We sell robotics and model-making parts online to schools, hobbyists and small labs. They ask for a standard-size RC servo that also tells their controller where its output really stands, supplied with horns and a horn screw.

1. It fits existing brackets: opening 40.5 × 20.5 mm, four fixings on 48.8 × 10 mm, with rubber bushes of 5.2 mm neck that slip in from the ends. No more than 30 mm behind the panel and 48 mm high overall.
2. On 6 V it gives 0.637 N m stalled, 0.21 N m steadily (1.1 kg at 19 mm) and 286 degrees a second unloaded. It also runs on 4.8 V.
3. It turns through 180 degrees on the usual 50 Hz pulse.
4. The position signal is analog, never above 3.3 V, and true to the horn within 3 degrees once the user has calibrated both ends.
5. Users will jam it. A stall on any supplied linkage point must break nothing.
6. The shaft takes their existing horns: 23-tooth spline, 5.9 mm across, with a 3 mm screw. Supplied horns offer linkage radii from about 7 to 19 mm.
7. It plugs onto ordinary three-pin headers (0.64 mm pins, 2.54 mm pitch), also where nobody reads the position. Leads are at least 140 mm long outside the case.
8. It works in dry, dusty rooms, and a tug on the leads must not kill it.
9. At most 55 g with its horns.
10. It ships in a bag in a padded envelope and must work after a 1 m drop. Dead-on-arrival returns cost us more than the postage.
11. We expect 100,000 a year, at a middle price: cost matters, but not above reliability.

The maker should be an ordinary small-drives firm, with plastics, sheet metal, turning, gear cutting, die casting and electronics in house or nearby, and the usual catalogue suppliers.

## Design

**What the bracket leaves me**

The opening fixes the body. I take 39.55 × 19.5 mm, which leaves about 0.5 mm a side, and put the ears' underside 27 mm above the base. With walls of about 1 mm, the gear chamber is 17.3 mm wide, and every wheel has to turn inside that.

The worst load is a stall with the rod close to the shaft. If the innermost horn hole is at 6.6 mm, the rod pulls with 0.637 / 0.0066 = 97 N, some 7 mm above the upper bearing. That load sizes the shaft and its supports. The stall torque itself sizes the teeth.

**Motor upright, gears on a deck**

A brushed motor 17 mm across and 18 mm long fits the width. Lying down, it would need a bevel or face gear at the fastest and finest mesh. I stand it up at one end, with a position sensor beside it under the output. A deck 1.4 mm thick separates them from the gears above.

A case split lengthwise would cut every bearing and pin seat in two. I stack three mouldings instead, so that each seat stays whole and round within one moulding. Four 2 × 28 mm screws from below clamp the stack and reach 6.1 mm into the top case.

**208 to 1 in a narrow box**

The motor stalls at 5.05 mN m and runs free at 11,400 rpm on 6 V. With 0.9 efficiency a stage over four stages, a ratio of 208 asks 0.637 / (208 × 0.656) = 4.67 mN m of it. The remaining 8% covers the drop in leads and transistors. At 286 degrees a second the motor turns at 9,920 rpm, where it still has 13% of its stall torque for drag. Both margins are thin, so both ratings need measuring.

Three stages would save a gear, but each would need almost 6 to 1. A 7-tooth pinion then wants a 41-tooth wheel, and inside 16.6 mm that means a module near 0.39. My last stage has module 0.75, so at equal face width the root stress would roughly double, from about 53 to over 100 MPa, against 110 for the resin. Four stages it is: 9:51, 7:30, 7:24 and 8:20. They fold back and forth between a middle pin and an outer pin above the motor, 9 mm apart, and end at the output, 10.8 mm from the middle pin.

Teeth coarsen with torque, from module 0.3 to 0.75, and the meshing face grows from 1.0 to 5.2 mm. The last mesh carries 0.637 N m / 7.71 mm = 83 N. The three moulded meshes have stub teeth with full-radius roots. With the whole load at one tooth's tip, I estimate a margin of at least 1.7 on every moulded tooth at room temperature. The notch at the root may cut that to 1.5 on the first gear's pinion; both are still to be tested.

Metal gears would take knocks better. They would also add mass and cost, and at room temperature the sum for a steady stall doesn't demand them. The motor pinion is the exception: it is hobbed from brass, because it is tiny and is pressed on a shaft. The first gear is plain acetal, the second and the output gear glass-filled nylon, the third glass-filled PBT, so no gear meshes with its own resin. At this volume they are moulded with their bores. Each compound gear has a ring gate, and a countersink removes it below the thrust face, so that no gate stub eats the end play.

**A shaft that spares its sensor**

The cheapest arrangement lets the potentiometer's shaft carry the output's lower end. With rod and mesh forces combined, that end sees up to 132 N. On a 3 mm acetal shaft, 4.8 mm above the sensor's face, this is about 240 MPa, and the shaft breaks. So a hollow post rises from the deck and carries a 5 × 9 × 3 mm ball bearing inside the output gear. The sensor's shaft passes through the post and only turns the wiper.

The upper bearing sees up to 185 N. In a plain bush, at a friction of 0.2 and 3 mm radius, that would cost 0.11 N m, a sixth of the output. I fit a 6 × 10 × 2.5 mm ball bearing. Catalogue static ratings are about 218 and 168 N, so both hold.

A geared sensor would put gear slack into the signal. My sensor's shaft sits in the output gear itself, in a D socket whose small ribs take out the play. A 5 kilohm track, linear within 0.5% over 220 degrees, errs by up to 1.1 degrees either way. It is fed from 2.5 V, so the signal can't pass that.

Hard stops stand 12 degrees beyond each end of travel. Timing parts (6.1), track resistance (2.8), linearity (1.1) and the sensor's key (0.4) add up to 10.4 degrees at the worst, so the controller should not drive into them. At each end a lug on the output gear meets a rib of the top case over 1.5 × 1.6 mm. Stalled there it presses with 107 N, or 45 MPa.

**Board, leads and horns**

One board, 30.4 × 16.8 × 0.8 mm, lies under the motor, is soldered to its two tabs and carries its parts underneath. Three inner wires loop to the sensor, and no wire crosses a moving joint.

A single four-way plug would not suit a three-pin header. Supply, ground and pulse therefore go to a three-way plug, and position has a lead and plug of its own. All four leads leave through a soft grommet that the case squeezes on them.

One horn can't serve every linkage, so three are packed: two arms with holes from 10 to 19 mm, four arms, and a disc that reaches in to 6.6 mm. They travel loose. An arm left on the spline could strip the gears in the post, since 34 N at 19 mm already equals stall.

**Putting it together**

The first gear slides sideways under the hood that will carry the outer pin, and both pins are pressed in. The motor enters from below on a locating peg, with a dab of glue, while its mesh is in view. Sensor, grommet and board follow, wired beforehand. Then come the second gear, the output with its bearing, the third gear and grease. The top case brings the upper bearing and drops over rims that guide it before the pins enter. Cover and screws close the case.

Each bearing is pressed by its outer ring only, so no press force passes through the balls. Four screws reopen the servo, but with pins pressed at both ends I expect customers to get a replacement, not a repair.

**Against the brief**

1. Fit: met. The 5.2 mm holes lie on 48.8 × 10 mm, with 3.8 mm slots through which the bushes squeeze in from the ends. It is 27 mm deep behind the panel, of 30 allowed, and 43.34 mm high, or 47.1 mm with a horn and its screw, of 48. The soft lead boot sticks out 3.5 mm, so that end enters the opening first, tilted.
2. Torque and speed: to be tested, since the margins are thin even on paper. Steady load takes about 1.5 mN m and 0.37 A, or 0.7 W in the winding; its warming is to be tested, as is running on 4.8 V.
3. Travel: to be tested. It is 180 degrees nominally, but the tolerances above could put an end up to 10.4 degrees short or over, and the controller chip's own spread is unknown. All of these are fixed in any one servo, so a final sweep against a gauge takes them out: it sets each servo's two ends and stores them, which takes a chip with memory and more time on the line. What is left is drift with warmth and supply, which a test must show.
4. Signal: 2.5 V, plus at most 0.048 V of the ground lift below, stays under 3.3 V: met. Accuracy is missed under load, and to be tested. With a track linear within 1%, errors of 2.2 degrees either way could reach 4.4 between calibrated ends. So the sensor is linear within 0.5%, at a higher price: 2 × 0.005 × 220 = 2.2 degrees. The 0.8 left is only 0.8 × 2.5 / 220 = 0.009 V, and the motor's current lifts the ground wire that the signal is read against. In 26-gauge copper, 155 mm of it has about 0.02 ohm, and the contact in its plug can add as much again. A stall at 1.2 A then lifts it by up to 0.048 V, or 4.2 degrees, and the error can reach 6.4. Even the steady 0.37 A can take 1.3 degrees, which makes 3.5. How to keep this current out of the reading has to be worked out, perhaps with a short rest of the motor after each pulse, which would cost some of the thin torque margin; the model doesn't have it. Accuracy must be checked under load too, up to a stall.
5. Stall: to be tested. Warm filled resin may keep only three quarters of its strength, and plain acetal less, which leaves little over 1 on the weakest teeth. A jam at full speed adds the rotor's momentum, which no sum here includes. That blow has to be worked out before release; if the teeth can't take it, they need more width, metal or a clutch. A lasting stall also puts about 7 W into the servo. Left on, that could burn fingers or start a fire, so the controller cuts the motor back to its steady load when the output stands still under more; a warming test has to set after how many seconds, and full torque lasts only that long. I release nothing until that time is set and the motor's current is kept out of the position reading.
6. Spline and horns: met, with 23 teeth, 5.9 mm across, a 3 mm screw and radii from 6.6 to 19 mm.
7. Plugs: met, at 2.54 mm pitch for 0.64 mm pins. The leads run at least 155 mm outside the case, against 140.
8. Dust: stepped joints and the grommet should keep it out, but nothing seals the shaft, and the upper bearing behind it is an open one. If dust gets in there, it needs a shielded one, 3 mm wide, and a deeper seat. Dust and lead pull are to be tested.
9. Mass: met at 46 g, of 55. Bought parts are 24 g, leads and grease 2 g, the made parts the rest.
10. Drop: to be tested.
11. Volume: moulding suits it. Price is not costed, and must be before release.

Some weak spots stay open. There is no clutch, so a hard knock can strip teeth. A pulse far out of range could do so too, by running it into a stop at full speed, so the controller goes no further than the stored ends. Whether knocks in use may strip teeth, or metal gears are worth their price, I have yet to ask the buyer. Free play at the horn is about 1.2 degrees by estimate; tighter bores would risk binding. The pin and bearing seats need holes true to about 0.01 mm, which is closer than general moulding and must be proved on the first parts.

design.py (build123d, millimetres) builds the pieces and their assembly, and ends with product, the parts list, where each made piece names the folder of its shop programs. Its other words: bodies: what moves as one, the first standing still; joins: how the copies of a body hold; joints: a tree, each at 0 in the pose drawn; couples: gears, screws, belts and cables; cables: drawn only; order: each copy with the way it comes from, and how far; show: about six seconds of the product at work; beside: lies by the product; yearly: how many are made in a year; spec: the ratings, loads, sizes and flows of such a product; drives: what moves each axis; tools: tool points with their payload. Part 1 of 2:

FILE: design.py
"""Standard-size RC servo with analog feedback, with its three horns, horn screw and two sockets."""

from functools import cache
from math import acos, atan2, cos, degrees, pi, radians, sin, tan

from build123d import *


# Case. Its three mouldings share one datum, the middle of the base.
LENGTH, WIDTH, CORNER_R = 39.55, 19.5, 1.0
DRAFT = 0.5
SKIRT_DRAFT = 2.0
FIT = 0.1  # play a side at lips, and at the ends of gears and output shaft
LEAD_IN = 0.3
BLEND = 0.3  # inside corners of the mouldings
# Bearings, pins and the motor's boss sit in full round seats, cored by ground pins
PRESS, PIN_PRESS, SLIP = 0.03, 0.01, 0.02  # on the diameter: outer rings and pins tight, inner rings and boss loose
CRUSH, CRUSH_RIB_R = 0.06, 0.25  # ribs take the play out of the potentiometer's body and shaft, and bear only its wiper's drag
Z_LOW_SEAM, Z_SEAM, Z_FLANGE, Z_TOP, Z_BOSS, Z_SPLINE_END = 2.8, 23.2, 27.0, 38.0, 39.55, 43.34
SPAN, FLANGE_T = 55.36, 2.5
MOUNT_X, MOUNT_Y, MOUNT_D, MOUNT_SLOT = 48.8, 10.0, 5.2, 3.8
RIB_T, RIB_H, RIB_END = 1.2, 2.5, 26.9
EDGE, EDGE_BLEND, SLOPE_X, SLOPE_Z, SLOPE_BLEND = 1.0, 0.4, 15.6, 34.5, 2.0
RELIEF, PLATEAU_R, PLATEAU_END_R = 0.4, 8.2, 4.25
BOSS_FOOT_R, BOSS_TOP_R, SHAFT_HOLE_D = 6.4, 5.6, 6.3
LABEL_X, FRAME_SIZE, RECESS_SIZE, RECESS_R, RECESS_DEPTH = 10.3, (9.5, 16.6), (8.0, 15.2), 1.3, 0.3
LABEL_T, LABEL_GAP = 0.1, 0.2
LABEL_SIZE, LABEL_R = tuple(side - 2 * LABEL_GAP for side in RECESS_SIZE), RECESS_R - LABEL_GAP
BASE_CHAMFER, COVER_INSET, NOTCH_R, NOTCH_H = 0.8, 0.05, 1.8, 1.3
WALL, ROOF = 1.0, 1.2
SCREW_X, SCREW_Y, POST_R = 17.5, 7.5, 2.0
SCREW_D, SCREW_L, SCREW_PITCH, SCREW_HEAD = 2.0, 28.0, 0.6, (3.4, 1.2)
SCREW_CLEAR_D, SCREW_PILOT_D, SCREW_PILOT_DEPTH = 2.2, 1.75, 10.8
LIP_T, LIP_H = 0.8, 0.6
GEAR_ROOM = (37.5, 17.3, 1.85)  # length, width and the posts' radius
RIM_X, RIM_T, RIM_H, RIM_PLAY = 12.5, 0.9, 2.8, 0.03  # the deck's rims enter the top case before pins and journal do

# Gear train: module, pinion teeth, wheel teeth, the pinion's profile shift, pressure angle, backlash (off the wheel)
STAGES = [(0.3, 9, 51, 0.35, 20, 0.06), (0.5, 7, 30, 0.42, 25, 0.06), (0.6, 7, 24, 0.18, 27.5, 0.04), (0.75, 8, 20, 0.16, 20, 0.04)]
CENTRES = [9.0, 9.0, 9.0, 10.8]  # each wheel's profile shift follows from its centres
# Tooth forms of pinion and wheel, in modules. The moulded meshes have coarse stub teeth, which bear the stalled motor
ADDENDA = [(1.0, 1.0), (0.85, 0.95), (0.9, 0.85), (1.02, 0.78)]
FLANK_FEET = [(0.75, 0.75), (0.77, 0.43), (0.6, 0.58), (0.44, 0.74)]  # below the flank's foot the root is one full radius
RATIOS = [wheel / pinion for _, pinion, wheel, *_ in STAGES]  # 208 to 1 in all
X_OUT = -10.2
X_MID = X_OUT + CENTRES[3]
X_MOTOR = X_MID + CENTRES[0]
PIN_D, MID_PIN_L, OUTER_PIN_L, PIN_LEAD_IN = 1.5, 14.0, 10.0, 0.1
GEAR_BORE, FAST_GEAR_BORE = 1.53, 1.54  # cored to size with the teeth
GATE_SINK_D = 2.7  # the countersink that cuts a gear's ring gate off, below its thrust face

# Bought units
MOTOR_D, MOTOR_L, MOTOR_SHAFT_D, MOTOR_SHAFT_L = 17.0, 18.0, 1.5, 3.4
MOTOR_BOSS_D, MOTOR_FRONT_BOSS, MOTOR_REAR_BOSS = 5.0, 1.2, 1.6
ARMATURE, COMMUTATOR = (12.0, 10.0), (3.5, 3.0)
MOTOR_TAB, MOTOR_TAB_Y = (1.2, 0.3, 1.7), 5.8
MOTOR_KEY_AT, MOTOR_KEY_D = (4.2, 4.2), 2.0  # the locating hole in its face, wider than the two screw holes
POT_W, POT_H, POT_SHAFT_D, POT_FLAT, POT_SHAFT_L, POT_FLAT_L = 11.0, 6.0, 3.0, 0.8, 11.0, 4.8
POT_TAB, POT_TAB_X, POT_TAB_PITCH = (0.3, 1.0, 2.0), -3.5, 2.5
POT_KEY_AT, POT_KEY_D = (-3.8, -3.8), 1.4  # the locating peg on its face
KEY_H, KEY_PLAY = 0.9, 0.06
UPPER_BEARING, LOWER_BEARING = (6.0, 10.0, 2.5), (5.0, 9.0, 3.0)  # MR106 and MR95ZZ: bore, outside, width
RING_T, SHOULDER = 0.6, 0.3  # a shoulder bears on one ring only

# Board
BOARD_SIZE, BOARD_T, BOARD_R, BOARD_GAP = (30.4, 16.8), 0.8, 1.0, 0.1
BOARD_BOSS_HOLE, BOARD_TAB_HOLE, BOARD_WIRE_HOLE = 5.4, 1.4, 0.8
LEAD_PAD_X, LEAD_PAD_PITCH, POT_PAD_X = -13.4, 2.0, -10.6

# Levels inside the case
Z_BOARD = Z_LOW_SEAM + LIP_H
Z_MOTOR = Z_BOARD + BOARD_T
Z_UNDER_DECK = Z_MOTOR + MOTOR_L
Z_DECK = 23.6
Z_CEILING = Z_TOP - ROOF
Z_PLATEAU = Z_TOP + RELIEF
Z_WELL, Z_PAD, Z_MID_PIN, PAD_R, PIN_BOSS_R = 23.4, Z_DECK, 22.5, 1.8, (2.0, 1.6)
Z_HOOD_UNDER, Z_HOOD, Z_OUTER_PIN, Z_HOOD_BOSS, HOOD_R, HOOD_BACK = 25.9, 27.0, 27.1, 29.0, 3.6, 0.7
Z_GEAR_TOP = 36.0
Z_LOWER_BEARING, Z_UPPER_BEARING = 25.5, 36.2
END_ROOM = 0.2  # over the pins and the post, so that the case screws clamp neither
DECK_RIB, DECK_PAD_R, CRADLE_H, CRADLE_END, POCKET_H, POCKET_RIB_Y = 0.4, 4.2, 9.0, 2.8, 3.0, 3.8
HOOK_X, HOOK_W, HOOK_T, HOOK_PLAY, HOOK_DRAFT, BARB, BARB_L = 2.6, 3.0, 0.8, 0.05, 1.0, 0.35, 1.3  # 1.15% of strain as the potentiometer passes
Z_BARB = Z_UNDER_DECK - POT_H - HOOK_PLAY
Z_MOTOR_END, CUP_DEPTH = Z_MOTOR - MOTOR_REAR_BOSS, 0.6
PINION_L, PINION_BORE, PINION_CHAMFER = 2.0, 1.45, 0.3
Z_PINION = Z_UNDER_DECK + MOTOR_SHAFT_L - PINION_L
Z_GEAR1, GEAR1_FACE, GEAR1_H = Z_PAD + FIT, 1.0, 3.3
Z_GEAR2, GEAR2_FACE, DRUM_R, DRUM_WALL, GEAR2_HUB_R, GEAR2_PINION_L = 25.0, 1.8, 3.9, 0.9, 2.8, 3.8
Z_GEAR3, GEAR3_FACE, DISH_R, DISH_DEPTH = Z_GEAR1 + GEAR1_H + FIT, 3.4, 4.6, 1.4
Z_OUT_TEETH, OUT_FACE, OUT_HUB_R, OUT_GROOVE_R, OUT_GROOVE_DEPTH, FUNNEL_L = 27.0, 5.3, 5.6, 5.0, 1.8, 1.5
LUG_R, LUG_H, LUG_HALF_ANGLE = 6.7, 2.2, 13
STOP_RIB_R, STOP_RIB_T, STOP_RIB_H = 5.2, 2.2, 3.9
# At the worst, timing parts (6.1 deg), track resistance (2.8), linearity (1.1) and the key (0.4) add up to less than the overtravel.
TRAVEL, OVERTRAVEL = 90, 12

# Output spline, 23-tooth standard servo serration, and horns
SPLINE_TEETH, SPLINE_D, SPLINE_ROOT_D, SPLINE_L = 23, 5.9, 5.3, 3.5
SPLINE_GRIP = 0.03  # the horns push on tight by this on the diameter
SHAFT_PILOT_D, SHAFT_PILOT_DEPTH = 2.4, 8.0
HUB_D, HUB_H, SOCKET_DEPTH = 8.5, 5.4, 3.3
TWO_ARM_T, FOUR_ARM_T, DISC_T, HORN_EDGE, HUB_BLEND = 2.0, 1.8, 1.8, 0.2, 0.4
HORN_SCREW_HOLE, HORN_RECESS = 3.2, (6.9, 0.7)
HORN_HOLE_D, MARK_D, MARK_DEPTH = 1.35, 1.2, 0.1
TWO_ARM_REACH, TWO_ARM_TIP_R, TWO_ARM_WAIST_R, TWO_ARM_PITCH = 19.0, 2.5, 5.1, 2.25
TWO_ARM_MARKS = [(6.7, 2.4), (6.7, -3.4), (11.4, 1.9), (13.5, -2.3), (17.9, 1.6)]
FOUR_ARM_REACH, FOUR_ARM_TIP_R, FOUR_ARM_ROOT_R, FOUR_ARM_PITCH, FOUR_ARM_BLEND = (16.2, 14.0), 2.15, 4.7, 2.3, 1.5
FOUR_ARM_MARKS = [(6.0, 1.7), (6.0, -1.9), (10.5, 1.7), (15.1, -1.3), (1.7, 6.0), (-2.0, 6.0), (-1.7, 10.2), (1.4, 12.7)]
DISC_D, DISC_HOLE_D, DISC_HOLE_R, DISC_MARK_D, DISC_MARK_R = 27.0, 1.45, (10.5, 7.75, 6.6), 2.7, 9.0
HORN_SCREW_D, HORN_SCREW_CORE, HORN_SCREW_L, HORN_SCREW_PITCH, HORN_SCREW_HEAD = 3.0, 2.2, 8.0, 1.2, (6.5, 2.4)
HORN_SCREW_ROLL = 210

# Leads, grommet and sockets for 0.64 square pins at 2.54 pitch
WIRE_D, POT_WIRE_D = 1.2, 0.8
Z_WIRE = Z_MOTOR + WIRE_D / 2
CABLE_NOTCH, GROMMET_RIM, BOOT_L, BOOT_TAPER = (6.4, 3.8), 0.8, 3.5, 10
LEAD_SLOT = (4 * WIRE_D, WIRE_D - 0.2)  # it grips the leads all along
SQUEEZE = 0.25  # a side: the notch closes the grommet's neck on the leads by a fifth
SOCKET_PITCH, SOCKET_L, SOCKET_H, GRIP_L, GRIP_STEP, NOSE_R = 2.54, 18.0, 2.6, 6.8, 0.3, 0.5
CAVITY, WINDOW, CONTACT_X = 1.8, (10.9, 13.5), (3.0, 17.0)

TWO_ARM_AT, FOUR_ARM_AT, DISC_AT = (22.1, -53.0, -6), (35.2, -29.6, -13), (39.0, 6.0, 60)
HORN_SCREW_AT, SOCKET3_AT, SOCKET1_AT = (58.0, -22.0, -8), (-7.1, -26.9, 10.5), (-4.4, -38.8, 0)

BASE = (Align.CENTER, Align.CENTER, Align.MIN)
HANG = (Align.CENTER, Align.CENTER, Align.MAX)
CORNERS = [(sx * SCREW_X, sy * SCREW_Y) for sx in (-1, 1) for sy in (-1, 1)]
CASE_ROOM = (LENGTH - 2 * WALL, WIDTH - 2 * WALL, POST_R)
LEAD_PADS = [(LEAD_PAD_X, (k - 1.5) * LEAD_PAD_PITCH) for k in range(4)]  # pulse, supply, ground, feedback
POT_PADS = [(POT_PAD_X, (k - 1) * POT_TAB_PITCH) for k in range(3)]
MOTOR_PADS = [(X_MOTOR, side * MOTOR_TAB_Y) for side in (-1, 1)]


def level(z):
    return Plane.XY.offset(z)


def downward(z):
    return Plane((0, 0, z), x_dir=(1, 0, 0), z_dir=(0, 0, -1))


def polar(radius, angle):
    return radius * cos(radians(angle)), radius * sin(radians(angle))


def room(z, size, inset=0.0):
    """The inside of a case part: a rectangle less the four screw posts."""
    x, y = size[0] / 2 - inset, size[1] / 2 - inset
    post, blend = size[2] + inset, max(2 * BLEND - inset, BLEND)
    px, py = SCREW_X - post, SCREW_Y - post
    corner = [((x, py - blend), (x - blend, py), -blend), ((SCREW_X, py), (px, SCREW_Y), post), ((px, y - blend), (px - blend, y), -blend)]
    arcs = []
    for sx, sy in ((1, 1), (-1, 1), (-1, -1), (1, -1)):
        turn = sx * sy
        arcs += [(*[(sx * u, sy * v) for u, v in (a, b)][::turn], radius) for a, b, radius in corner[::turn]]
    with BuildSketch(level(z)) as sketch:
        with BuildLine():
            for k, (start, end, radius) in enumerate(arcs):
                Line(arcs[k - 1][1], start)
                RadiusArc(start, end, radius)
        make_face()
    return sketch.sketch


def involute(angle):
    return tan(angle) - angle


def wheel_shift(stage):
    """The profile shift with which a stage's wheel meshes with its pinion at their centres."""
    module, small, large, shift, pressure_angle, _ = STAGES[stage]
    alpha = radians(pressure_angle)
    working = acos(module * (small + large) / 2 * cos(alpha) / CENTRES[stage])
    return (involute(working) - involute(alpha)) * (small + large) / (2 * tan(alpha)) - shift


def teeth(z, stage, pinion, gap_first=False):
    """Involute outline of a stage's pinion or wheel at height z, with a tooth or a gap toward +x."""
    module, small, large, shift, pressure_angle, backlash = STAGES[stage]
    count, shift, mate = (small, shift, 0) if pinion else (large, wheel_shift(stage), 1)
    addendum, foot = ADDENDA[stage][mate], FLANK_FEET[stage][mate]
    alpha, pitch_r = radians(pressure_angle), module * count / 2
    base_r, tip_r, foot_r = pitch_r * cos(alpha), pitch_r + module * (shift + addendum), pitch_r + module * (shift - foot)
    thickness = module * (pi / 2 + 2 * shift * tan(alpha)) - (0 if pinion else backlash)

    def half(radius):
        roll = acos(min(base_r / radius, 1))
        return degrees(thickness / (2 * pitch_r) + involute(alpha) - involute(roll))

    start_r = max(base_r, foot_r)
    radii = [start_r + (tip_r - start_r) * share for share in (0, 0.15, 0.4, 0.7, 1)]
    step, lean = 360 / count, degrees(acos(base_r / start_r))
    with BuildSketch(level(z)) as sketch:
        with BuildLine():
            for k in range(count):
                at = (k + gap_first / 2) * step
                for side in (-1, 1):
                    Spline([polar(r, at + side * half(r)) for r in radii])
                    if start_r > foot_r:
                        Line(polar(foot_r, at + side * half(foot_r)), polar(start_r, at + side * half(start_r)))
                Line(polar(tip_r, at - half(tip_r)), polar(tip_r, at + half(tip_r)))
                TangentArc(polar(foot_r, at + half(foot_r)), polar(foot_r, at + step - half(foot_r)), tangent=polar(-1, at + half(foot_r) - lean))
        make_face()
    return sketch.sketch


def serration(z, play=0.0):
    step = 360 / SPLINE_TEETH
    tip_r, root_r = (SPLINE_D + play) / 2, (SPLINE_ROOT_D + play) / 2
    corners = ((root_r, -0.4), (tip_r, -0.13), (tip_r, 0.13), (root_r, 0.4))
    with BuildSketch(level(z)) as sketch:
        Polygon(*[polar(r, (k + share) * step) for k in range(SPLINE_TEETH) for r, share in corners], align=None)
    return sketch.sketch


def flatted(z, play=0.0):
    """Section of the potentiometer's D shaft."""
    with BuildSketch(level(z)) as sketch:
        Circle((POT_SHAFT_D + play) / 2)
        with Locations(((POT_SHAFT_D + play) / 2 - POT_FLAT, 0)):
            Rectangle(POT_SHAFT_D, POT_SHAFT_D, align=(Align.MIN, Align.CENTER), mode=Mode.SUBTRACT)
    return sketch.sketch


def taper_arm(z, root_r, reach, tip_r, headings=(0,), x=0.0):
    """Arms that run from a round root to a round tip on straight tangents."""
    lean = degrees(acos((root_r - tip_r) / reach))
    (ax, ay), (bx, by) = polar(root_r, lean), polar(tip_r, lean)
    with BuildSketch(Plane((x, 0, z))) as sketch:
        Circle(root_r)
        for heading in headings:
            with Locations(Rot(0, 0, heading)):
                Polygon((ax, -ay), (reach + bx, -by), (reach + bx, by), (ax, ay), align=None)
                with Locations((reach, 0)):
                    Circle(tip_r)
    return sketch.sketch


def sector(plane, inner_r, outer_r, start, end):
    with BuildSketch(plane) as sketch:
        Circle(outer_r)
        Circle(inner_r, mode=Mode.SUBTRACT)
        Polygon((0, 0), polar(2 * outer_r, start), polar(2 * outer_r, end), align=None, mode=Mode.INTERSECT)
    return sketch.sketch


def bore(x, y, z, diameter, depth, way, lead_in=LEAD_IN, draft=0.0):
    """Cutter for a hole with a lead-in at its mouth z; way is 1 if it runs up, -1 if down."""
    r = diameter / 2
    with BuildPart() as cutter:
        with BuildSketch(Plane((x, y, z), x_dir=(1, 0, 0), z_dir=(0, -way, 0))):
            Polygon((0, 0), (r + lead_in, 0), (r, lead_in), (r - spread(depth, draft), depth), (0, depth), align=None)
        revolve(axis=Axis((x, y, z), (0, 0, 1)))
    return cutter.part


def gate_sink(z, way):
    """Cutter for the countersink at the gated end of a gear's bore; z and way as for bore."""
    with BuildPart() as cutter:
        with Locations(level(z) if way > 0 else downward(z)):
            Cone(GATE_SINK_D / 2, 0, GATE_SINK_D / 2, align=BASE)
    return cutter.part


def peg(x, y, z, diameter, height, way, lead_in=0.15):
    """A round stub with a lead-in at its tip; z and way as for bore."""
    r = diameter / 2
    with BuildPart() as stub:
        with BuildSketch(Plane((x, y, z), x_dir=(1, 0, 0), z_dir=(0, -way, 0))):
            Polygon((0, 0), (r, 0), (r, height - lead_in), (r - lead_in, height), (0, height), align=None)
        revolve(axis=Axis((x, y, z), (0, 0, 1)))
    return stub.part


def edges_at(part, z):
    return [e for e in part.edges() if all(abs(e.position_at(t).Z - z) < 0.001 for t in (0, 0.5, 1))]


def spread(height, draft=DRAFT):
    return height * tan(radians(draft))


@cache
def make_top_case():
    z_flange_top = Z_FLANGE + FLANGE_T
    end_x = LENGTH / 2 - spread(SLOPE_Z - Z_FLANGE)
    slope = Plane((SLOPE_X, 0, Z_TOP), x_dir=(0, 1, 0), z_dir=(Z_TOP - SLOPE_Z, 0, end_x - SLOPE_X))
    with BuildPart() as chamber:
        extrude(room(Z_SEAM, GEAR_ROOM), amount=Z_CEILING - Z_SEAM, taper=DRAFT)
        fillet(chamber.faces().sort_by(Axis.Z)[-1].edges(), BLEND)
        split(bisect_by=slope.offset(-ROOF), keep=Keep.BOTTOM)
        # Two stop ribs hang from the ceiling and run into the side walls; the face that the lug meets is radial
        with BuildSketch(downward(Z_CEILING).shift_origin((X_OUT, 0, Z_CEILING))):
            with Locations(Rot(0, 0, 180 - TRAVEL - OVERTRAVEL - LUG_HALF_ANGLE) * Pos(STOP_RIB_R, 0)):
                Rectangle(WIDTH / 3, STOP_RIB_T, align=(Align.MIN, Align.MAX))
            mirror(about=Plane.XZ)
        extrude(amount=STOP_RIB_H, taper=DRAFT, mode=Mode.SUBTRACT)
    with BuildPart() as case:
        # Hood with its sloping end and chamfered edges
        with BuildSketch(level(Z_FLANGE)):
            Rectangle(LENGTH, WIDTH)
        extrude(amount=Z_TOP - Z_FLANGE, taper=DRAFT)
        split(bisect_by=slope, keep=Keep.BOTTOM)
        fillet([e for e in case.edges().filter_by(Axis.Y) if abs(e.center().Z - SLOPE_Z) < 0.1], SLOPE_BLEND)
        upper = [e for e in case.edges() if e.center().Z > Z_FLANGE + 1]
        chamfer([e for e in upper if abs(e.center().Y) > 1 or e.center().X < X_OUT], EDGE)
        fillet([e for e in case.edges().filter_by(Axis.X) if e.center().Z > SLOPE_Z], EDGE_BLEND)
        # Flanges with open holes and ribs
        with BuildSketch(level(Z_FLANGE)):
            RectangleRounded(SPAN, WIDTH, CORNER_R)
        extrude(amount=FLANGE_T, taper=DRAFT)
        with BuildSketch(level(Z_FLANGE)):
            with GridLocations(MOUNT_X, MOUNT_Y, 2, 2):
                Circle(MOUNT_D / 2)
            with GridLocations(SPAN, MOUNT_Y, 2, 2):
                Rectangle(SPAN - MOUNT_X, MOUNT_SLOT)
        extrude(amount=FLANGE_T, mode=Mode.SUBTRACT)
        with BuildSketch(Plane.XZ):
            for side in (-1, 1):
                root_x = side * (LENGTH / 2 - spread(FLANGE_T + BLEND))
                with Locations((root_x, z_flange_top)):
                    Rectangle(2 * BLEND, 2 * BLEND)
                with Locations((root_x + side * BLEND, z_flange_top + BLEND)):
                    Circle(BLEND, mode=Mode.SUBTRACT)
        extrude(amount=WIDTH / 2 - EDGE - 0.1, both=True)
        with BuildSketch(Plane.XZ):
            wall_x = LENGTH / 2 - 0.1
            Polygon((-RIB_END, z_flange_top), (RIB_END, z_flange_top), (wall_x, z_flange_top + RIB_H), (-wall_x, z_flange_top + RIB_H), align=None)
        extrude(amount=RIB_T / 2, both=True)
        # Skirt down to the seam
        with BuildSketch(downward(Z_FLANGE)):
            RectangleRounded(LENGTH, WIDTH, CORNER_R)
        extrude(amount=Z_FLANGE - Z_SEAM, taper=SKIRT_DRAFT)
        # Plateau, bearing boss and label frame
        extrude(taper_arm(Z_TOP, PLATEAU_R, X_MID - X_OUT, PLATEAU_END_R, x=X_OUT), amount=RELIEF)
        with Locations((X_OUT, 0, Z_PLATEAU)):
            Cone(BOSS_FOOT_R, BOSS_TOP_R, Z_BOSS - Z_PLATEAU, align=BASE)
        fillet(edges_at(case, Z_BOSS), EDGE_BLEND)
        with BuildSketch(Plane((LABEL_X, 0, Z_TOP))):
            RectangleRounded(*FRAME_SIZE, CORNER_R)
        extrude(amount=RELIEF)
        with BuildSketch(Plane((LABEL_X, 0, Z_PLATEAU))):
            RectangleRounded(*RECESS_SIZE, RECESS_R)
        extrude(amount=-RECESS_DEPTH, mode=Mode.SUBTRACT)
        # Gear chamber with its stop ribs, bearing seat and pin bosses
        add(chamber.part, mode=Mode.SUBTRACT)
        _, outside, width = UPPER_BEARING
        with Locations((X_OUT, 0, Z_UPPER_BEARING)):
            Cylinder(outside / 2 + ROOF, Z_CEILING - Z_UPPER_BEARING, align=BASE)
        for x, z, radius, pin_end in zip((X_MID, X_MOTOR), (Z_GEAR_TOP - DISH_DEPTH, Z_GEAR_TOP), PIN_BOSS_R, (Z_MID_PIN + MID_PIN_L, Z_OUTER_PIN + OUTER_PIN_L)):
            with Locations((x, 0, z + FIT)):
                Cylinder(radius, Z_CEILING - z - FIT, align=BASE)
            add(bore(x, 0, z + FIT, PIN_D - PIN_PRESS, pin_end + END_ROOM - z - FIT, 1, PIN_LEAD_IN), mode=Mode.SUBTRACT)
        add(bore(X_OUT, 0, Z_UPPER_BEARING, outside - PRESS, width, 1), mode=Mode.SUBTRACT)
        with Locations((X_OUT, 0, Z_UPPER_BEARING)):
            Cylinder(outside / 2 - RING_T, width + FIT, align=BASE, mode=Mode.SUBTRACT)
            Cylinder(SHAFT_HOLE_D / 2, Z_BOSS - Z_UPPER_BEARING, align=BASE, mode=Mode.SUBTRACT)
        for x, y in CORNERS:
            add(bore(x, y, Z_SEAM, SCREW_PILOT_D, SCREW_PILOT_DEPTH, 1, draft=DRAFT), mode=Mode.SUBTRACT)
    return case.part


def middle_case_skin():
    with BuildPart() as skin:
        with BuildSketch(level(Z_LOW_SEAM)):
            RectangleRounded(LENGTH, WIDTH, CORNER_R)
        extrude(amount=Z_SEAM - Z_LOW_SEAM, taper=DRAFT)
    return skin.part


def hook_windows():
    """The two windows in the deck through which the mould reaches the barbs of the potentiometer's hooks."""
    lean = spread(Z_PAD - Z_BARB, HOOK_DRAFT)
    with BuildPart() as windows:
        with BuildSketch(downward(Z_PAD).shift_origin((X_OUT, 0, Z_PAD))):
            with PolarLocations(0, 2), Locations((-HOOK_X, -POT_W / 2 - HOOK_PLAY - lean)):
                Rectangle(HOOK_W + 2 * lean, WALL + 2 * lean, align=(Align.CENTER, Align.MIN))
        extrude(amount=Z_PAD - Z_BARB, taper=HOOK_DRAFT)
    return windows.part


def hook():
    """One of the potentiometer's hooks, before its window is cut; the output's axis is the origin."""
    inner, lean = POT_W / 2 - BARB, spread(Z_UNDER_DECK - Z_BARB, HOOK_DRAFT)
    outer, tip = POT_W / 2 + HOOK_PLAY + HOOK_T, Z_BARB - BARB_L
    with BuildPart() as arm:
        with BuildSketch(downward(Z_UNDER_DECK)):
            with Locations((-HOOK_X, lean - inner)):
                Rectangle(HOOK_W, outer - inner + 2 * lean, align=(Align.CENTER, Align.MAX))
        extrude(amount=Z_UNDER_DECK - tip, taper=HOOK_DRAFT)
        with BuildSketch(Plane.YZ):
            Polygon((inner, Z_BARB - LEAD_IN), (inner, tip), (POT_W / 2 + FIT, tip), align=None)
        extrude(amount=-POT_W, mode=Mode.SUBTRACT)
    return arm.part


@cache
def make_middle_case():
    height = Z_SEAM - Z_LOW_SEAM
    with BuildPart() as case:
        add(middle_case_skin())
        # The raised deck and the rims at its ends locate the top case
        extrude(room(Z_SEAM, GEAR_ROOM, RIM_PLAY), amount=RIM_H, taper=DRAFT)
        chamfer(case.faces().sort_by(Axis.Z)[-1].edges(), LEAD_IN)
        extrude(room(Z_DECK, GEAR_ROOM, RIM_PLAY + RIM_T), amount=RIM_H, mode=Mode.SUBTRACT)
        with Locations((0, 0, Z_DECK)):
            Box(2 * RIM_X, WIDTH, RIM_H, align=BASE, mode=Mode.SUBTRACT)
        extrude(room(Z_LOW_SEAM, CASE_ROOM), amount=Z_UNDER_DECK - Z_LOW_SEAM, taper=DRAFT, mode=Mode.SUBTRACT)
        fillet(edges_at(case, Z_UNDER_DECK), BLEND)
        # Motor cradle, tied to both side walls
        cradle_r = MOTOR_D / 2 + FIT
        with BuildSketch(downward(Z_UNDER_DECK)):
            with Locations((X_MOTOR, 0)):
                Circle(cradle_r + WALL + 0.1)
            with Locations((CRADLE_END, 0)):
                Rectangle(WALL + 0.1, WIDTH - WALL, align=(Align.MAX, Align.CENTER))
                Rectangle(LENGTH, LENGTH, align=(Align.MIN, Align.CENTER), mode=Mode.SUBTRACT)
            with Locations((X_MOTOR, 0)):
                Circle(cradle_r, mode=Mode.SUBTRACT)
        extrude(amount=CRADLE_H, taper=DRAFT)
        # The peg lets the motor in at one angle only, and takes its torque
        add(peg(X_MOTOR + MOTOR_KEY_AT[0], MOTOR_KEY_AT[1], Z_UNDER_DECK, MOTOR_KEY_D - KEY_PLAY, KEY_H, -1))
        # The potentiometer is keyed by its peg, gripped by four ribs in its pocket and held to the deck by a hook on each side
        pocket = POT_W + 2 * FIT
        with Locations((X_OUT, 0, Z_UNDER_DECK)):
            Box(pocket + 2 * WALL, pocket + 2 * WALL, POCKET_H, align=HANG)
            Box(pocket, pocket, POCKET_H, align=HANG, mode=Mode.SUBTRACT)
            with GridLocations(POT_W - CRUSH + 2 * CRUSH_RIB_R, 2 * POCKET_RIB_Y, 2, 2):
                Cylinder(CRUSH_RIB_R, POCKET_H - 2 * LEAD_IN, align=HANG)
            with PolarLocations(0, 2), Locations((-HOOK_X, pocket / 2 + WALL / 2)):
                Box(HOOK_W + 2 * WALL, WALL, POCKET_H, align=HANG, mode=Mode.SUBTRACT)
        with Locations((X_OUT, 0)), PolarLocations(0, 2):
            add(hook())
        add(hook_windows(), mode=Mode.SUBTRACT)
        add(bore(X_OUT + POT_KEY_AT[0], POT_KEY_AT[1], Z_UNDER_DECK, POT_KEY_D + KEY_PLAY, Z_DECK - Z_UNDER_DECK, 1, 0.15), mode=Mode.SUBTRACT)
        # Hollow post for the lower bearing, on a pad with two ribs
        inside, _, width = LOWER_BEARING
        with BuildSketch(Plane((X_OUT, 0, Z_DECK))):
            Circle(DECK_PAD_R)
            Rectangle(WALL, GEAR_ROOM[1] - 1.2)
        extrude(amount=DECK_RIB)
        with Locations((X_OUT, 0, Z_DECK)):
            Cylinder(inside / 2 + SHOULDER, Z_LOWER_BEARING - Z_DECK, align=BASE)
        with Locations((X_MID, 0, Z_WELL)):
            Cylinder(X_MID - X_OUT - inside / 2 - FIT, Z_LOWER_BEARING - Z_WELL, align=BASE, mode=Mode.SUBTRACT)  # shallow well for the first gear
        add(peg(X_OUT, 0, Z_LOWER_BEARING, inside - SLIP, width - END_ROOM, 1, LEAD_IN))
        add(bore(X_OUT, 0, Z_UNDER_DECK, POT_SHAFT_D + 0.2, POT_SHAFT_L, 1), mode=Mode.SUBTRACT)
        # Hood over the motor pinion, open toward gear 1; it carries the outer pin
        with BuildSketch(Plane((X_MOTOR, 0, Z_DECK))):
            Circle(HOOD_R)
            with Locations((-HOOD_BACK, 0)):
                Rectangle(2 * HOOD_R, 2 * HOOD_R, align=(Align.MAX, Align.CENTER), mode=Mode.SUBTRACT)
        extrude(amount=Z_HOOD - Z_DECK, taper=DRAFT)
        with Locations((X_MOTOR, 0, Z_HOOD_UNDER)):
            Cylinder(PAD_R, Z_HOOD_BOSS - Z_HOOD_UNDER, align=BASE)
        add(bore(X_MOTOR, 0, Z_UNDER_DECK, MOTOR_BOSS_D + SLIP, Z_HOOD_UNDER - Z_UNDER_DECK, 1, 0.15), mode=Mode.SUBTRACT)
        with Locations((X_MID, 0, Z_WELL)):
            Cylinder(PAD_R, Z_PAD - Z_WELL, align=BASE)
        for x, mouth, floor in ((X_MID, Z_PAD, Z_MID_PIN), (X_MOTOR, Z_HOOD_BOSS, Z_OUTER_PIN)):
            add(bore(x, 0, mouth, PIN_D - PIN_PRESS, mouth - floor, -1, PIN_LEAD_IN), mode=Mode.SUBTRACT)
        # Screw holes, cored from both ends, and the grommet's notch
        waist_r, mouth_r = SCREW_CLEAR_D / 2, SCREW_CLEAR_D / 2 + spread(height / 2)
        with Locations(*[(x, y, Z_LOW_SEAM + height / 2) for x, y in CORNERS]):
            Cone(waist_r, mouth_r, height / 2, align=BASE, mode=Mode.SUBTRACT)
            Cone(mouth_r, waist_r, height / 2, align=HANG, mode=Mode.SUBTRACT)
        with BuildSketch(Plane((-LENGTH / 2, 0, Z_LOW_SEAM))):
            Rectangle(4 * WALL, CABLE_NOTCH[0] + 2 * spread(CABLE_NOTCH[1]))
        extrude(amount=CABLE_NOTCH[1], taper=DRAFT, mode=Mode.SUBTRACT)
    return case.part


@cache
def make_bottom_cover():
    with BuildPart() as cover:
        with BuildSketch(downward(Z_LOW_SEAM)):
            RectangleRounded(LENGTH - 2 * COVER_INSET, WIDTH - 2 * COVER_INSET, CORNER_R)
        extrude(amount=Z_LOW_SEAM, taper=DRAFT)
        chamfer(cover.faces().sort_by(Axis.Z)[0].edges(), BASE_CHAMFER)
        # The lip locates the cover; it is lower under the board, which it only catches in a knock
        extrude(room(Z_LOW_SEAM, CASE_ROOM, FIT), amount=LIP_H, taper=8)
        extrude(room(ROOF, CASE_ROOM, FIT + LIP_T), amount=Z_BOARD - ROOF, mode=Mode.SUBTRACT)
        fillet(edges_at(cover, ROOF), BLEND - 0.05)
        with Locations((0, 0, Z_BOARD)):
            Box(BOARD_SIZE[0] + 2 * WALL, WIDTH, BOARD_GAP, align=HANG, mode=Mode.SUBTRACT)
        with Locations((-LENGTH / 2, 0, Z_LOW_SEAM)):
            Box(6 * WALL, CABLE_NOTCH[0] + 2 * GROMMET_RIM + 0.2, LIP_H, align=BASE, mode=Mode.SUBTRACT)
        # A cup takes the motor's rear boss, and the cross in it holds the motor up against the deck
        cup_d = MOTOR_BOSS_D + 2 * FIT
        with Locations((X_MOTOR, 0, ROOF)):
            Cylinder(cup_d / 2 + LIP_T, Z_MOTOR_END + CUP_DEPTH - ROOF, align=BASE)
        add(bore(X_MOTOR, 0, Z_MOTOR_END + CUP_DEPTH, cup_d, Z_MOTOR_END + CUP_DEPTH - ROOF, -1, 0.2), mode=Mode.SUBTRACT)
        with Locations((X_MOTOR, 0, ROOF)), PolarLocations(0, 2, 0, 180):
            Box(cup_d + LIP_T, LIP_T, Z_MOTOR_END - ROOF, align=BASE)
        # Open corner notches for the screw heads
        with BuildSketch():
            with GridLocations(2 * (SCREW_X + NOTCH_R), 2 * (SCREW_Y + NOTCH_R), 2, 2):
                RectangleRounded(4 * NOTCH_R, 4 * NOTCH_R, NOTCH_R)
        extrude(amount=NOTCH_H, mode=Mode.SUBTRACT)
        with Locations(*CORNERS):
            Cylinder(SCREW_CLEAR_D / 2, Z_LOW_SEAM, align=BASE, mode=Mode.SUBTRACT)
    return cover.part


@cache
def make_motor_pinion():
    module, count, _, shift, *_ = STAGES[0]
    tip_r = module * (count / 2 + shift + ADDENDA[0][0])
    with BuildPart() as pinion:
        extrude(teeth(0, 0, True), amount=PINION_L)
        # The chamfer leads its teeth into the first gear
        with BuildSketch(Plane.XZ):
            Polygon((tip_r - PINION_CHAMFER, PINION_L), (tip_r + PINION_CHAMFER, PINION_L - 2 * PINION_CHAMFER), (tip_r + PINION_CHAMFER, PINION_L), align=None)
        revolve(axis=Axis.Z, mode=Mode.SUBTRACT)
        Cylinder(PINION_BORE / 2, PINION_L, align=BASE, mode=Mode.SUBTRACT)
    return pinion.part


@cache
def make_gear_1():
    with BuildPart() as gear:
        extrude(teeth(0, 0, False), amount=GEAR1_FACE)
        extrude(teeth(GEAR1_FACE, 1, True), amount=GEAR1_H - GEAR1_FACE)
        add(bore(0, 0, GEAR1_H, FAST_GEAR_BORE, GEAR1_H, -1, PIN_LEAD_IN), mode=Mode.SUBTRACT)
        add(gate_sink(0, 1), mode=Mode.SUBTRACT)
    return gear.part


@cache
def make_gear_2():
    """Its hollow drum covers the hood on the deck and bears on the hood's boss."""
    hollow, height = Z_HOOD_BOSS + FIT - Z_GEAR2, Z_GEAR_TOP - Z_GEAR2
    with BuildPart() as gear:
        extrude(teeth(0, 1, False, gap_first=True), amount=GEAR2_FACE)
        with BuildSketch(level(GEAR2_FACE)):
            Circle(DRUM_R + DRUM_WALL)
        extrude(amount=hollow + ROOF - GEAR2_FACE, taper=1)
        fillet(gear.faces().sort_by(Axis.Z)[-1].edges(), 0.6)
        fillet([e for e in edges_at(gear, GEAR2_FACE) if e.geom_type == GeomType.CIRCLE and e.is_closed], BLEND)
        with BuildSketch(level(hollow + ROOF)):
            Circle(GEAR2_HUB_R)
        extrude(amount=height - GEAR2_PINION_L - hollow - ROOF, taper=1)
        extrude(teeth(height - GEAR2_PINION_L, 2, True), amount=GEAR2_PINION_L)
        Cone(DRUM_R + spread(hollow, 1), DRUM_R, hollow, align=BASE, mode=Mode.SUBTRACT)
        fillet(edges_at(gear, hollow), BLEND)
        add(bore(0, 0, hollow, GEAR_BORE, height - hollow, 1, PIN_LEAD_IN), mode=Mode.SUBTRACT)
        add(gate_sink(height, -1), mode=Mode.SUBTRACT)
    return gear.part


@cache
def make_gear_3():
    """The top case's pin boss reaches down into its dish."""
    height = Z_GEAR_TOP - Z_GEAR3
    with BuildPart() as gear:
        extrude(teeth(0, 3, True), amount=height - GEAR3_FACE)
        extrude(teeth(height - GEAR3_FACE, 2, False), amount=GEAR3_FACE)
        with Locations((0, 0, height)):
            Cylinder(DISH_R, DISH_DEPTH, align=HANG, mode=Mode.SUBTRACT)
        fillet(edges_at(gear, height - DISH_DEPTH), BLEND)
        add(bore(0, 0, height - DISH_DEPTH, GEAR_BORE, height - DISH_DEPTH, -1, PIN_LEAD_IN), mode=Mode.SUBTRACT)
        add(gate_sink(0, 1), mode=Mode.SUBTRACT)
    return gear.part


@cache
def make_output_gear():
    """Gear, stop lug, journal and spline in one; z = 0 is the mouth of the lower bearing's seat."""
    low, high = Z_OUT_TEETH - Z_LOWER_BEARING, Z_OUT_TEETH + OUT_FACE - Z_LOWER_BEARING
    shoulder, end = Z_UPPER_BEARING - FIT - Z_LOWER_BEARING, Z_SPLINE_END - Z_LOWER_BEARING
    journal_d, journal_l = UPPER_BEARING[0] - SLIP, UPPER_BEARING[2] + FIT
    neck_r = UPPER_BEARING[0] / 2 + SHOULDER
    _, seat_d, seat_depth = LOWER_BEARING
    floor, mouth = high - OUT_GROOVE_DEPTH, seat_depth + LEAD_IN
    with BuildPart() as spline:
        extrude(serration(end - SPLINE_L), amount=SPLINE_L)
        with BuildSketch(Plane.XZ):
            Polygon((SPLINE_ROOT_D / 2 - 0.05, end), (SPLINE_D / 2 + 0.05, end - 0.5), (SPLINE_D / 2 + 0.05, end), align=None)
        revolve(axis=Axis.Z, mode=Mode.SUBTRACT)
    with BuildPart() as gear:
        extrude(teeth(low, 3, False, gap_first=True), amount=OUT_FACE)
        Cylinder(OUT_HUB_R, low, align=BASE)
        with Locations((0, 0, floor)):
            Cone(OUT_GROOVE_R - spread(OUT_GROOVE_DEPTH, 2), OUT_GROOVE_R, OUT_GROOVE_DEPTH, align=BASE, mode=Mode.SUBTRACT)
            Cone(neck_r + spread(shoulder - floor), neck_r, shoulder - floor, align=BASE)
        fillet(edges_at(gear, floor), BLEND)
        # The journal, and the collar above it that leads it into the bearing
        with Locations((0, 0, shoulder)):
            Cylinder(journal_d / 2, journal_l, align=BASE)
        with Locations((0, 0, shoulder + journal_l)):
            Cone(journal_d / 2, SPLINE_D / 2 + 0.01, end - SPLINE_L - shoulder - journal_l, align=BASE)
        add(spline.part)
        add(bore(0, 0, end, SHAFT_PILOT_D, SHAFT_PILOT_DEPTH, -1, 0.1), mode=Mode.SUBTRACT)
        # Stop lug, which runs in to the neck as a rib; bearing seat and D socket for the potentiometer
        extrude(sector(level(floor), neck_r - LEAD_IN, LUG_R, 180 - LUG_HALF_ANGLE, 180 + LUG_HALF_ANGLE), amount=OUT_GROOVE_DEPTH + LUG_H, taper=DRAFT)
        add(bore(0, 0, 0, seat_d - PRESS, seat_depth, 1), mode=Mode.SUBTRACT)
        Cylinder(seat_d / 2 - RING_T, mouth, align=BASE, mode=Mode.SUBTRACT)
        # Two ribs on the D socket's flat and two opposite take all play out of the feedback
        rib_x, rib_r = (radius - CRUSH / 2 + CRUSH_RIB_R for radius in (POT_SHAFT_D / 2 - POT_FLAT, POT_SHAFT_D / 2))
        with BuildSketch():
            add(flatted(0, 2 * FIT))
            with Locations(*[place for side in (-1, 1) for place in ((rib_x, side * 0.9), polar(rib_r, side * 140))]):
                Circle(CRUSH_RIB_R, mode=Mode.SUBTRACT)
        extrude(amount=Z_UNDER_DECK + POT_SHAFT_L + END_ROOM + 0.3 - Z_LOWER_BEARING, mode=Mode.SUBTRACT)
        # The socket's mouth is a funnel over the flat and the ribs
        with Locations((0, 0, mouth)):
            Cone(POT_SHAFT_D / 2 + FIT + LEAD_IN, POT_SHAFT_D / 2 - POT_FLAT - FIT, FUNNEL_L, align=BASE, mode=Mode.SUBTRACT)
    return gear.part


def horn(plate, thickness, holes, hole_d, marks, mark_d):
    """A horn, hub up: plate, splined hub, linkage holes and ejector marks."""
    with BuildPart() as part:
        extrude(plate, amount=thickness)
        fillet(edges_at(part, thickness), HORN_EDGE)
        with BuildSketch(level(thickness)):
            Circle(HUB_D / 2)
        extrude(amount=HUB_H - thickness, taper=1)
        fillet([e for e in edges_at(part, thickness) if e.is_closed and abs(e.radius - HUB_D / 2) < 0.01], HUB_BLEND)
        fillet(edges_at(part, HUB_H), BLEND)
        extrude(serration(HUB_H - SOCKET_DEPTH, -SPLINE_GRIP), amount=SOCKET_DEPTH, mode=Mode.SUBTRACT)
        Cylinder(HORN_SCREW_HOLE / 2, HUB_H, align=BASE, mode=Mode.SUBTRACT)
        Cylinder(HORN_RECESS[0] / 2, HORN_RECESS[1], align=BASE, mode=Mode.SUBTRACT)
        fillet(max(edges_at(part, HORN_RECESS[1]), key=lambda e: e.radius), BLEND)
        with Locations(*holes):
            Cylinder(hole_d / 2, thickness, align=BASE, mode=Mode.SUBTRACT)
        with Locations(*[(x, y, thickness) for x, y in marks]):
            Cylinder(mark_d / 2, MARK_DEPTH, align=HANG, mode=Mode.SUBTRACT)
    return part.part


def both_arms(points):
    return [(side * x, side * y) for x, y in points for side in (-1, 1)]


@cache
def make_two_arm_horn():
    plate = taper_arm(0, TWO_ARM_WAIST_R, TWO_ARM_REACH, TWO_ARM_TIP_R, (0, 180))
    holes = both_arms([(TWO_ARM_REACH - k * TWO_ARM_PITCH, 0) for k in range(5)])
    return horn(plate, TWO_ARM_T, holes, HORN_HOLE_D, both_arms(TWO_ARM_MARKS), MARK_D)


@cache
def make_four_arm_horn():
    long, short = FOUR_ARM_REACH
    with BuildSketch() as plate:
        add(taper_arm(0, FOUR_ARM_ROOT_R, long, FOUR_ARM_TIP_R, (0, 180)))
        add(taper_arm(0, FOUR_ARM_ROOT_R, short, FOUR_ARM_TIP_R, (90, 270)))
        fillet([v for v in plate.vertices() if min(abs(v.X), abs(v.Y)) > FOUR_ARM_TIP_R + 1], FOUR_ARM_BLEND)
    holes = both_arms([p for k in range(4) for p in ((long - k * FOUR_ARM_PITCH, 0), (0, short - k * FOUR_ARM_PITCH))])
    return horn(plate.sketch, FOUR_ARM_T, holes, HORN_HOLE_D, both_arms(FOUR_ARM_MARKS), MARK_D)


@cache
def make_disc_horn():
    outer, middle, inner = DISC_HOLE_R
    with BuildSketch() as plate:
        Circle(DISC_D / 2)
    holes = both_arms([polar(outer, 45), polar(outer, 135), (middle, 0), (0, inner)])
    return horn(plate.sketch, DISC_T, holes, DISC_HOLE_D, [polar(DISC_MARK_R, 30 + 60 * k) for k in range(6)], DISC_MARK_D)


@cache
def make_grommet():
    """x = 0 is the outside of the case wall and z = 0 the seam"""
    width, height = CABLE_NOTCH
    wall = WALL + FIT
    with BuildPart() as grommet:
        with Locations((0, 0, height / 2)):
            Box(wall, width + 2 * SQUEEZE, height + 2 * SQUEEZE, align=(Align.MIN, Align.CENTER, Align.CENTER))
        with Locations((wall, 0, 0)):
            Box(GROMMET_RIM, width + 2 * GROMMET_RIM, height + GROMMET_RIM, align=(Align.MIN, Align.CENTER, Align.MIN))
        with BuildSketch(Plane((0, 0, Z_WIRE - Z_LOW_SEAM), x_dir=(0, 1, 0), z_dir=(-1, 0, 0))):
            RectangleRounded(width + 2 * GROMMET_RIM, height + 1.5 * GROMMET_RIM, 1.5)
        extrude(amount=BOOT_L, taper=BOOT_TAPER)
        with BuildSketch(Plane((0, 0, Z_WIRE - Z_LOW_SEAM), x_dir=(0, 1, 0), z_dir=(1, 0, 0))):
            SlotOverall(*LEAD_SLOT)
        extrude(amount=BOOT_L, both=True, mode=Mode.SUBTRACT)
    return grommet.part


@cache
def make_label():
    with BuildPart() as label:
        with BuildSketch():
            RectangleRounded(*LABEL_SIZE, LABEL_R)
        extrude(amount=LABEL_T)
    return label.part


@cache
def make_board():
    """The bare board; its parts stand on the side that faces the bottom cover"""
    with BuildPart() as board:
        with BuildSketch():
            RectangleRounded(*BOARD_SIZE, BOARD_R)
            with Locations((X_MOTOR, 0)):
                Circle(BOARD_BOSS_HOLE / 2, mode=Mode.SUBTRACT)
            with Locations(*MOTOR_PADS):
                Circle(BOARD_TAB_HOLE / 2, mode=Mode.SUBTRACT)
            with Locations(*LEAD_PADS, *POT_PADS):
                Circle(BOARD_WIRE_HOLE / 2, mode=Mode.SUBTRACT)
        extrude(amount=BOARD_T)
    return board.part

@cache
def make_motor_can():
    """z = 0 is the front face."""
    with BuildPart() as can:
        Cylinder(MOTOR_D / 2, MOTOR_L, align=HANG)
        fillet(can.edges().sort_by(Axis.Z)[-1], 0.7)
        Cylinder(MOTOR_BOSS_D / 2, MOTOR_FRONT_BOSS, align=BASE)
        with Locations((0, 0, -MOTOR_L)):
            Cylinder(MOTOR_BOSS_D / 2, MOTOR_REAR_BOSS, align=HANG)
            with GridLocations(0, 2 * MOTOR_TAB_Y, 1, 2):
                Box(*MOTOR_TAB, align=HANG)
        chamfer([can.edges().sort_by(Axis.Z)[-1]], 0.15)
        with GridLocations(0, 10, 1, 2):
            Cylinder(0.8, KEY_H + FIT, align=HANG, mode=Mode.SUBTRACT)
        with Locations(MOTOR_KEY_AT):
            Cylinder(MOTOR_KEY_D / 2, KEY_H + FIT, align=HANG, mode=Mode.SUBTRACT)
        with Locations((0, 0, -MOTOR_L)):
            Cylinder((MOTOR_SHAFT_D + SLIP) / 2, MOTOR_L + MOTOR_FRONT_BOSS, align=BASE, mode=Mode.SUBTRACT)
        with Locations((0, 0, -MOTOR_L / 2)):
            Cylinder(ARMATURE[0] / 2 + 0.25, MOTOR_L - 3, mode=Mode.SUBTRACT)
    return can.part


@cache
def make_motor_rotor():
    with BuildPart() as rotor:
        with Locations((0, 0, MOTOR_SHAFT_L)):
            Cylinder(MOTOR_SHAFT_D / 2, MOTOR_L + MOTOR_SHAFT_L - 0.05, align=HANG)
        chamfer(rotor.edges().filter_by(GeomType.CIRCLE), 0.15)
        with Locations((0, 0, -ARMATURE[1] - 2.5)):
            Cylinder(ARMATURE[0] / 2, ARMATURE[1], align=BASE)
            Cylinder(COMMUTATOR[0] / 2, COMMUTATOR[1], align=HANG)
    return rotor.part


@cache
def make_pot_body():
    """z = 0 is the face that bears on the deck."""
    with BuildPart() as body:
        Box(POT_W, POT_W, POT_H, align=HANG)
        fillet(body.edges().filter_by(Axis.Z), 0.8)
        chamfer(body.faces().sort_by(Axis.Z)[-1].edges(), LEAD_IN)
        add(peg(*POT_KEY_AT, 0, POT_KEY_D, KEY_H, 1))
        with Locations((POT_TAB_X, 0, -POT_H)):
            with GridLocations(0, POT_TAB_PITCH, 1, 3):
                Box(*POT_TAB, align=HANG)
        Cylinder(POT_SHAFT_D / 2 + 0.02, POT_H - WALL, align=HANG, mode=Mode.SUBTRACT)
    return body.part


@cache
def make_pot_shaft():
    round_l = POT_SHAFT_L - POT_FLAT_L
    with BuildPart() as shaft:
        with Locations((0, 0, round_l)):
            Cylinder(POT_SHAFT_D / 2, round_l + POT_H - WALL - 0.05, align=HANG)
        extrude(flatted(round_l), amount=POT_FLAT_L)
        chamfer(shaft.faces().sort_by(Axis.Z)[-1].edges(), LEAD_IN)
    return shaft.part


def bearing_ring(sizes, outer):
    """One ring of a ball bearing; balls, cage and any shields are a plain band on the outer one"""
    inside, outside, width = sizes
    split_r = inside / 2 + RING_T
    with BuildPart() as ring:
        Cylinder(outside / 2 if outer else split_r, width, align=BASE)
        Cylinder(split_r + 0.03 if outer else inside / 2, width, align=BASE, mode=Mode.SUBTRACT)
        chamfer(ring.edges().filter_by(GeomType.CIRCLE).group_by(SortBy.RADIUS)[-1 if outer else 0], 0.1)
        if outer:
            with Locations((0, 0, 0), (0, 0, width)):
                Cylinder(outside / 2 - RING_T, 0.3, mode=Mode.SUBTRACT)
    return ring.part


def make_upper_inner_ring():
    return bearing_ring(UPPER_BEARING, False)


def make_upper_outer_ring():
    return bearing_ring(UPPER_BEARING, True)


def make_lower_inner_ring():
    return bearing_ring(LOWER_BEARING, False)


def make_lower_outer_ring():
    return bearing_ring(LOWER_BEARING, True)


def dowel(length):
    with BuildPart() as pin:
        Cylinder(PIN_D / 2, length, align=BASE)
        chamfer(pin.edges().filter_by(GeomType.CIRCLE), PIN_LEAD_IN)
    return pin.part


def make_middle_pin():
    return dowel(MID_PIN_L)


def make_outer_pin():
    return dowel(OUTER_PIN_L)


def pan_screw(shank_d, length, head):
    """Cross-recess pan head screw; z = 0 is the face under the head."""
    head_d, head_h = head
    with BuildPart() as screw:
        with BuildSketch(Plane.XZ):
            with BuildLine():
                Polyline((0, head_h), (0, -length), (0.35 * shank_d, -length), (shank_d / 2, 0.3 * shank_d - length), (shank_d / 2, 0), (head_d / 2, 0), (head_d / 2, 0.45 * head_h))
                ThreePointArc((head_d / 2, 0.45 * head_h), (0.4 * head_d, 0.8 * head_h), (0.22 * head_d, head_h))
                Line((0.22 * head_d, head_h), (0, head_h))
            make_face()
        revolve(axis=Axis.Z)
        with Locations((0, 0, head_h)):
            Cone(0.06 * head_d, 0.19 * head_d, 0.75 * head_h, align=HANG, mode=Mode.SUBTRACT)
        for plane in (Plane.XZ, Plane.YZ):
            with BuildSketch(plane):
                Polygon((-0.1 * head_d, 0.2 * head_h), (0.1 * head_d, 0.2 * head_h), (0.32 * head_d, head_h), (-0.32 * head_d, head_h), align=None)
            extrude(amount=0.07 * head_d, both=True, mode=Mode.SUBTRACT)
    return screw.part


def make_case_screw():
    return pan_screw(SCREW_D, SCREW_L, SCREW_HEAD)


def make_horn_screw():
    foot_r, start = HORN_SCREW_CORE / 2 - 0.1, 0.8 - HORN_SCREW_L
    with BuildPart() as turn:
        with BuildLine() as path:
            Helix(HORN_SCREW_PITCH, HORN_SCREW_PITCH, foot_r, center=(0, 0, start))
        with BuildSketch(Plane.XZ):
            Polygon((foot_r, start - 0.35), (HORN_SCREW_D / 2, start - 0.06), (HORN_SCREW_D / 2, start + 0.06), (foot_r, start + 0.35), align=None)
        sweep(path=path.line, is_frenet=True)
    with BuildPart() as screw:
        add(pan_screw(HORN_SCREW_CORE, HORN_SCREW_L, HORN_SCREW_HEAD))
        with Locations(*[(0, 0, k * HORN_SCREW_PITCH) for k in range(6)]):
            add(turn.part)
    return screw.part


def socket(ways, step):
    """Crimp housing along +x, its origin in the middle of the wire end; step thickens the grip."""
    width = ways * SOCKET_PITCH + (0.2 if ways > 1 else 0)
    ahead = (Align.MIN, Align.CENTER, Align.CENTER)
    with BuildPart() as housing:
        Box(SOCKET_L, width, SOCKET_H, align=ahead)
        if step:
            fillet(housing.edges().filter_by(Axis.Z).group_by(Axis.X)[-1], NOSE_R)
            # The two chamfers along the underside key the socket in a receiver
            with BuildSketch(Plane.YZ):
                with GridLocations(width, 0, 2, 1), Locations((0, -SOCKET_H / 2)):
                    RegularPolygon(0.45, 4)
            extrude(amount=SOCKET_L, mode=Mode.SUBTRACT)
            with Locations((0, 0, -step / 2)):
                Box(GRIP_L, width + 2 * step, SOCKET_H + step, align=ahead)
        with Locations((GRIP_L, 0, SOCKET_H / 2)):
            Box(WINDOW[1] - GRIP_L, width, 0.3, align=ahead, mode=Mode.SUBTRACT)
        for y in [(k - (ways - 1) / 2) * SOCKET_PITCH for k in range(ways)]:
            with Locations((0, y, 0)):
                Box(CONTACT_X[1], CAVITY, CAVITY, align=ahead, mode=Mode.SUBTRACT)
                Box(SOCKET_L, 0.9, 0.9, align=ahead, mode=Mode.SUBTRACT)
            with BuildSketch(Plane((SOCKET_L, y, 0), x_dir=(0, 1, 0), z_dir=(-1, 0, 0))):
                Rectangle(1.6, 1.6)
            extrude(amount=0.5, taper=35, mode=Mode.SUBTRACT)
            # Window over the contact, and the slits that free its latch
            with Locations((WINDOW[0], y, SOCKET_H / 2)):
                Box(WINDOW[1] - WINDOW[0], CAVITY, SOCKET_H / 2, align=ahead, mode=Mode.SUBTRACT)
            with Locations(*[(GRIP_L + 0.3, y + side * (CAVITY / 2 - 0.15), SOCKET_H / 2) for side in (-1, 1)]):
                Box(WINDOW[0] - GRIP_L, 0.3, SOCKET_H / 2, align=ahead, mode=Mode.SUBTRACT)
    return housing.part


def make_three_way_socket():
    return socket(3, GRIP_STEP)


def make_one_way_socket():
    return socket(1, 0)


def make_contact():
    """Female crimp contact: wire barrel, then the box that takes the pin."""
    side, ahead = CAVITY - 0.05, (Align.MIN, Align.CENTER, Align.CENTER)
    box_x = WINDOW[0] + 0.2
    with BuildPart() as contact:
        with BuildSketch(Plane.YZ.offset(CONTACT_X[0])):
            Circle(side / 2 - 0.1)
        extrude(amount=box_x - CONTACT_X[0])
        with Locations((box_x, 0, 0)):
            Box(CONTACT_X[1] - box_x, side, side, align=ahead)
        with Locations((box_x + 0.3, 0, 0)):
            Box(CONTACT_X[1] - box_x, 0.9, 0.9, align=ahead, mode=Mode.SUBTRACT)
        with Locations((box_x + 1.1, 0, side / 2)):
            Box(0.3, side, 0.5, align=ahead, mode=Mode.SUBTRACT)
    return contact.part


def on_floor(place, z=0.0):
    return Pos(place[0], place[1], z) * Rot(0, 0, place[2])


SOCKET3 = on_floor(SOCKET3_AT, SOCKET_H / 2 + GRIP_STEP)
SOCKET1 = on_floor(SOCKET1_AT, SOCKET_H / 2)
HEAD_UP = Rot(180, 0, 0)
SCREW_TILT = degrees(atan2((HORN_SCREW_HEAD[0] - HORN_SCREW_D) / 2, HORN_SCREW_L - 1.4))
HORN_SCREW = on_floor(HORN_SCREW_AT, HORN_SCREW_HEAD[0] / 2 * cos(radians(SCREW_TILT))) * Rot(0, 90 - SCREW_TILT, 0) * Rot(0, 0, HORN_SCREW_ROLL)


def at(place, x, y=0.0):
    return [round(v, 2) for v in (place * Pos(x, y, 0)).position]


def lead(index, colour, way, place, y):
    """A wire from its pad, through the grommet and along way into its contact."""
    pad_x, pad_y = LEAD_PADS[index]
    lane = (index - 1.5) * WIRE_D
    heading = [b - a for a, b in zip(at(place, 0), at(place, 1))]
    points = [([pad_x, pad_y, Z_WIRE], [-1, 0, 0]), ([-LENGTH / 2 + WALL + GROMMET_RIM, lane, Z_WIRE], [-1, 0, 0]), ([-LENGTH / 2 - BOOT_L, lane, Z_WIRE], [-1, 0, 0])]
    points += [*way, (at(place, 0, y), heading), (at(place, CONTACT_X[0], y), heading)]
    return {"d": WIRE_D, "finish": colour + " plastic", "through": [["case", *point] for point in points]}


def ribbon(index):
    """The way of one wire of the flat ribbon, beside its middle line: x, y, z, heading."""
    middle = [(-31, -0.4, 4.3, 183), (-48, -1.5, 3.2, 182), (-66, -2.2, 2.3, 186), (-82, -9, 1.2, 222), (-86, -26, 0.7, 295),
              (-68, -39, 0.7, 350), (-45, -39, 0.9, 8), (-30, -36.5, 1.2, 13), (-19, -33.5, 1.2, 23), (-13, -30.2, 1.3, 35)]
    way = []
    for x, y, z, heading in middle:
        dx, dy = polar((1 - index) * WIRE_D, heading + 90)
        way.append(([x + dx, y + dy, z], [*polar(1, heading), 0]))
    return way


WHITE_WAY = [([x, y, z], [*polar(1, heading), rise]) for x, y, z, heading, rise in [
    (-33, 1.6, 2.6, 183, -0.2), (-50, 0.6, 1.4, 178, 0), (-70, 1.6, 2.2, 175, 0), (-90, 1, 1.2, 195, -0.1), (-97, -16, 2.4, 285, 0.05),
    (-76, -30, 2.6, 350, 0), (-42, -31.8, 1.8, 356, 0), (-26, -33.3, 3.3, 347, 0.08), (-13, -37.2, 2.5, 346, -0.2)]]


def pot_wire(index, colour):
    """From its pad to its tab in a loop, so that the board swings clear while the potentiometer is pushed home."""
    pad_x, y = POT_PADS[index]
    tab_x, tab_z = X_OUT + POT_TAB_X, Z_UNDER_DECK - POT_H - POT_TAB[2]
    bend = (tab_z - Z_MOTOR) / 4
    turn_x = X_MOTOR - MOTOR_D / 2 - 2 * WALL - bend
    way = [(pad_x, 0, 0, 1), (pad_x + bend, 1, 1, 0), (turn_x, 1, 1, 0), (turn_x + bend, 2, 0, 1), (turn_x, 3, -1, 0), (tab_x + bend, 3, -1, 0), (tab_x, 4, 0, 1)]
    return {"d": POT_WIRE_D, "finish": colour + " plastic", "through": [["case", [x, y, Z_MOTOR + k * bend], [dx, 0, dz]] for x, k, dx, dz in way]}
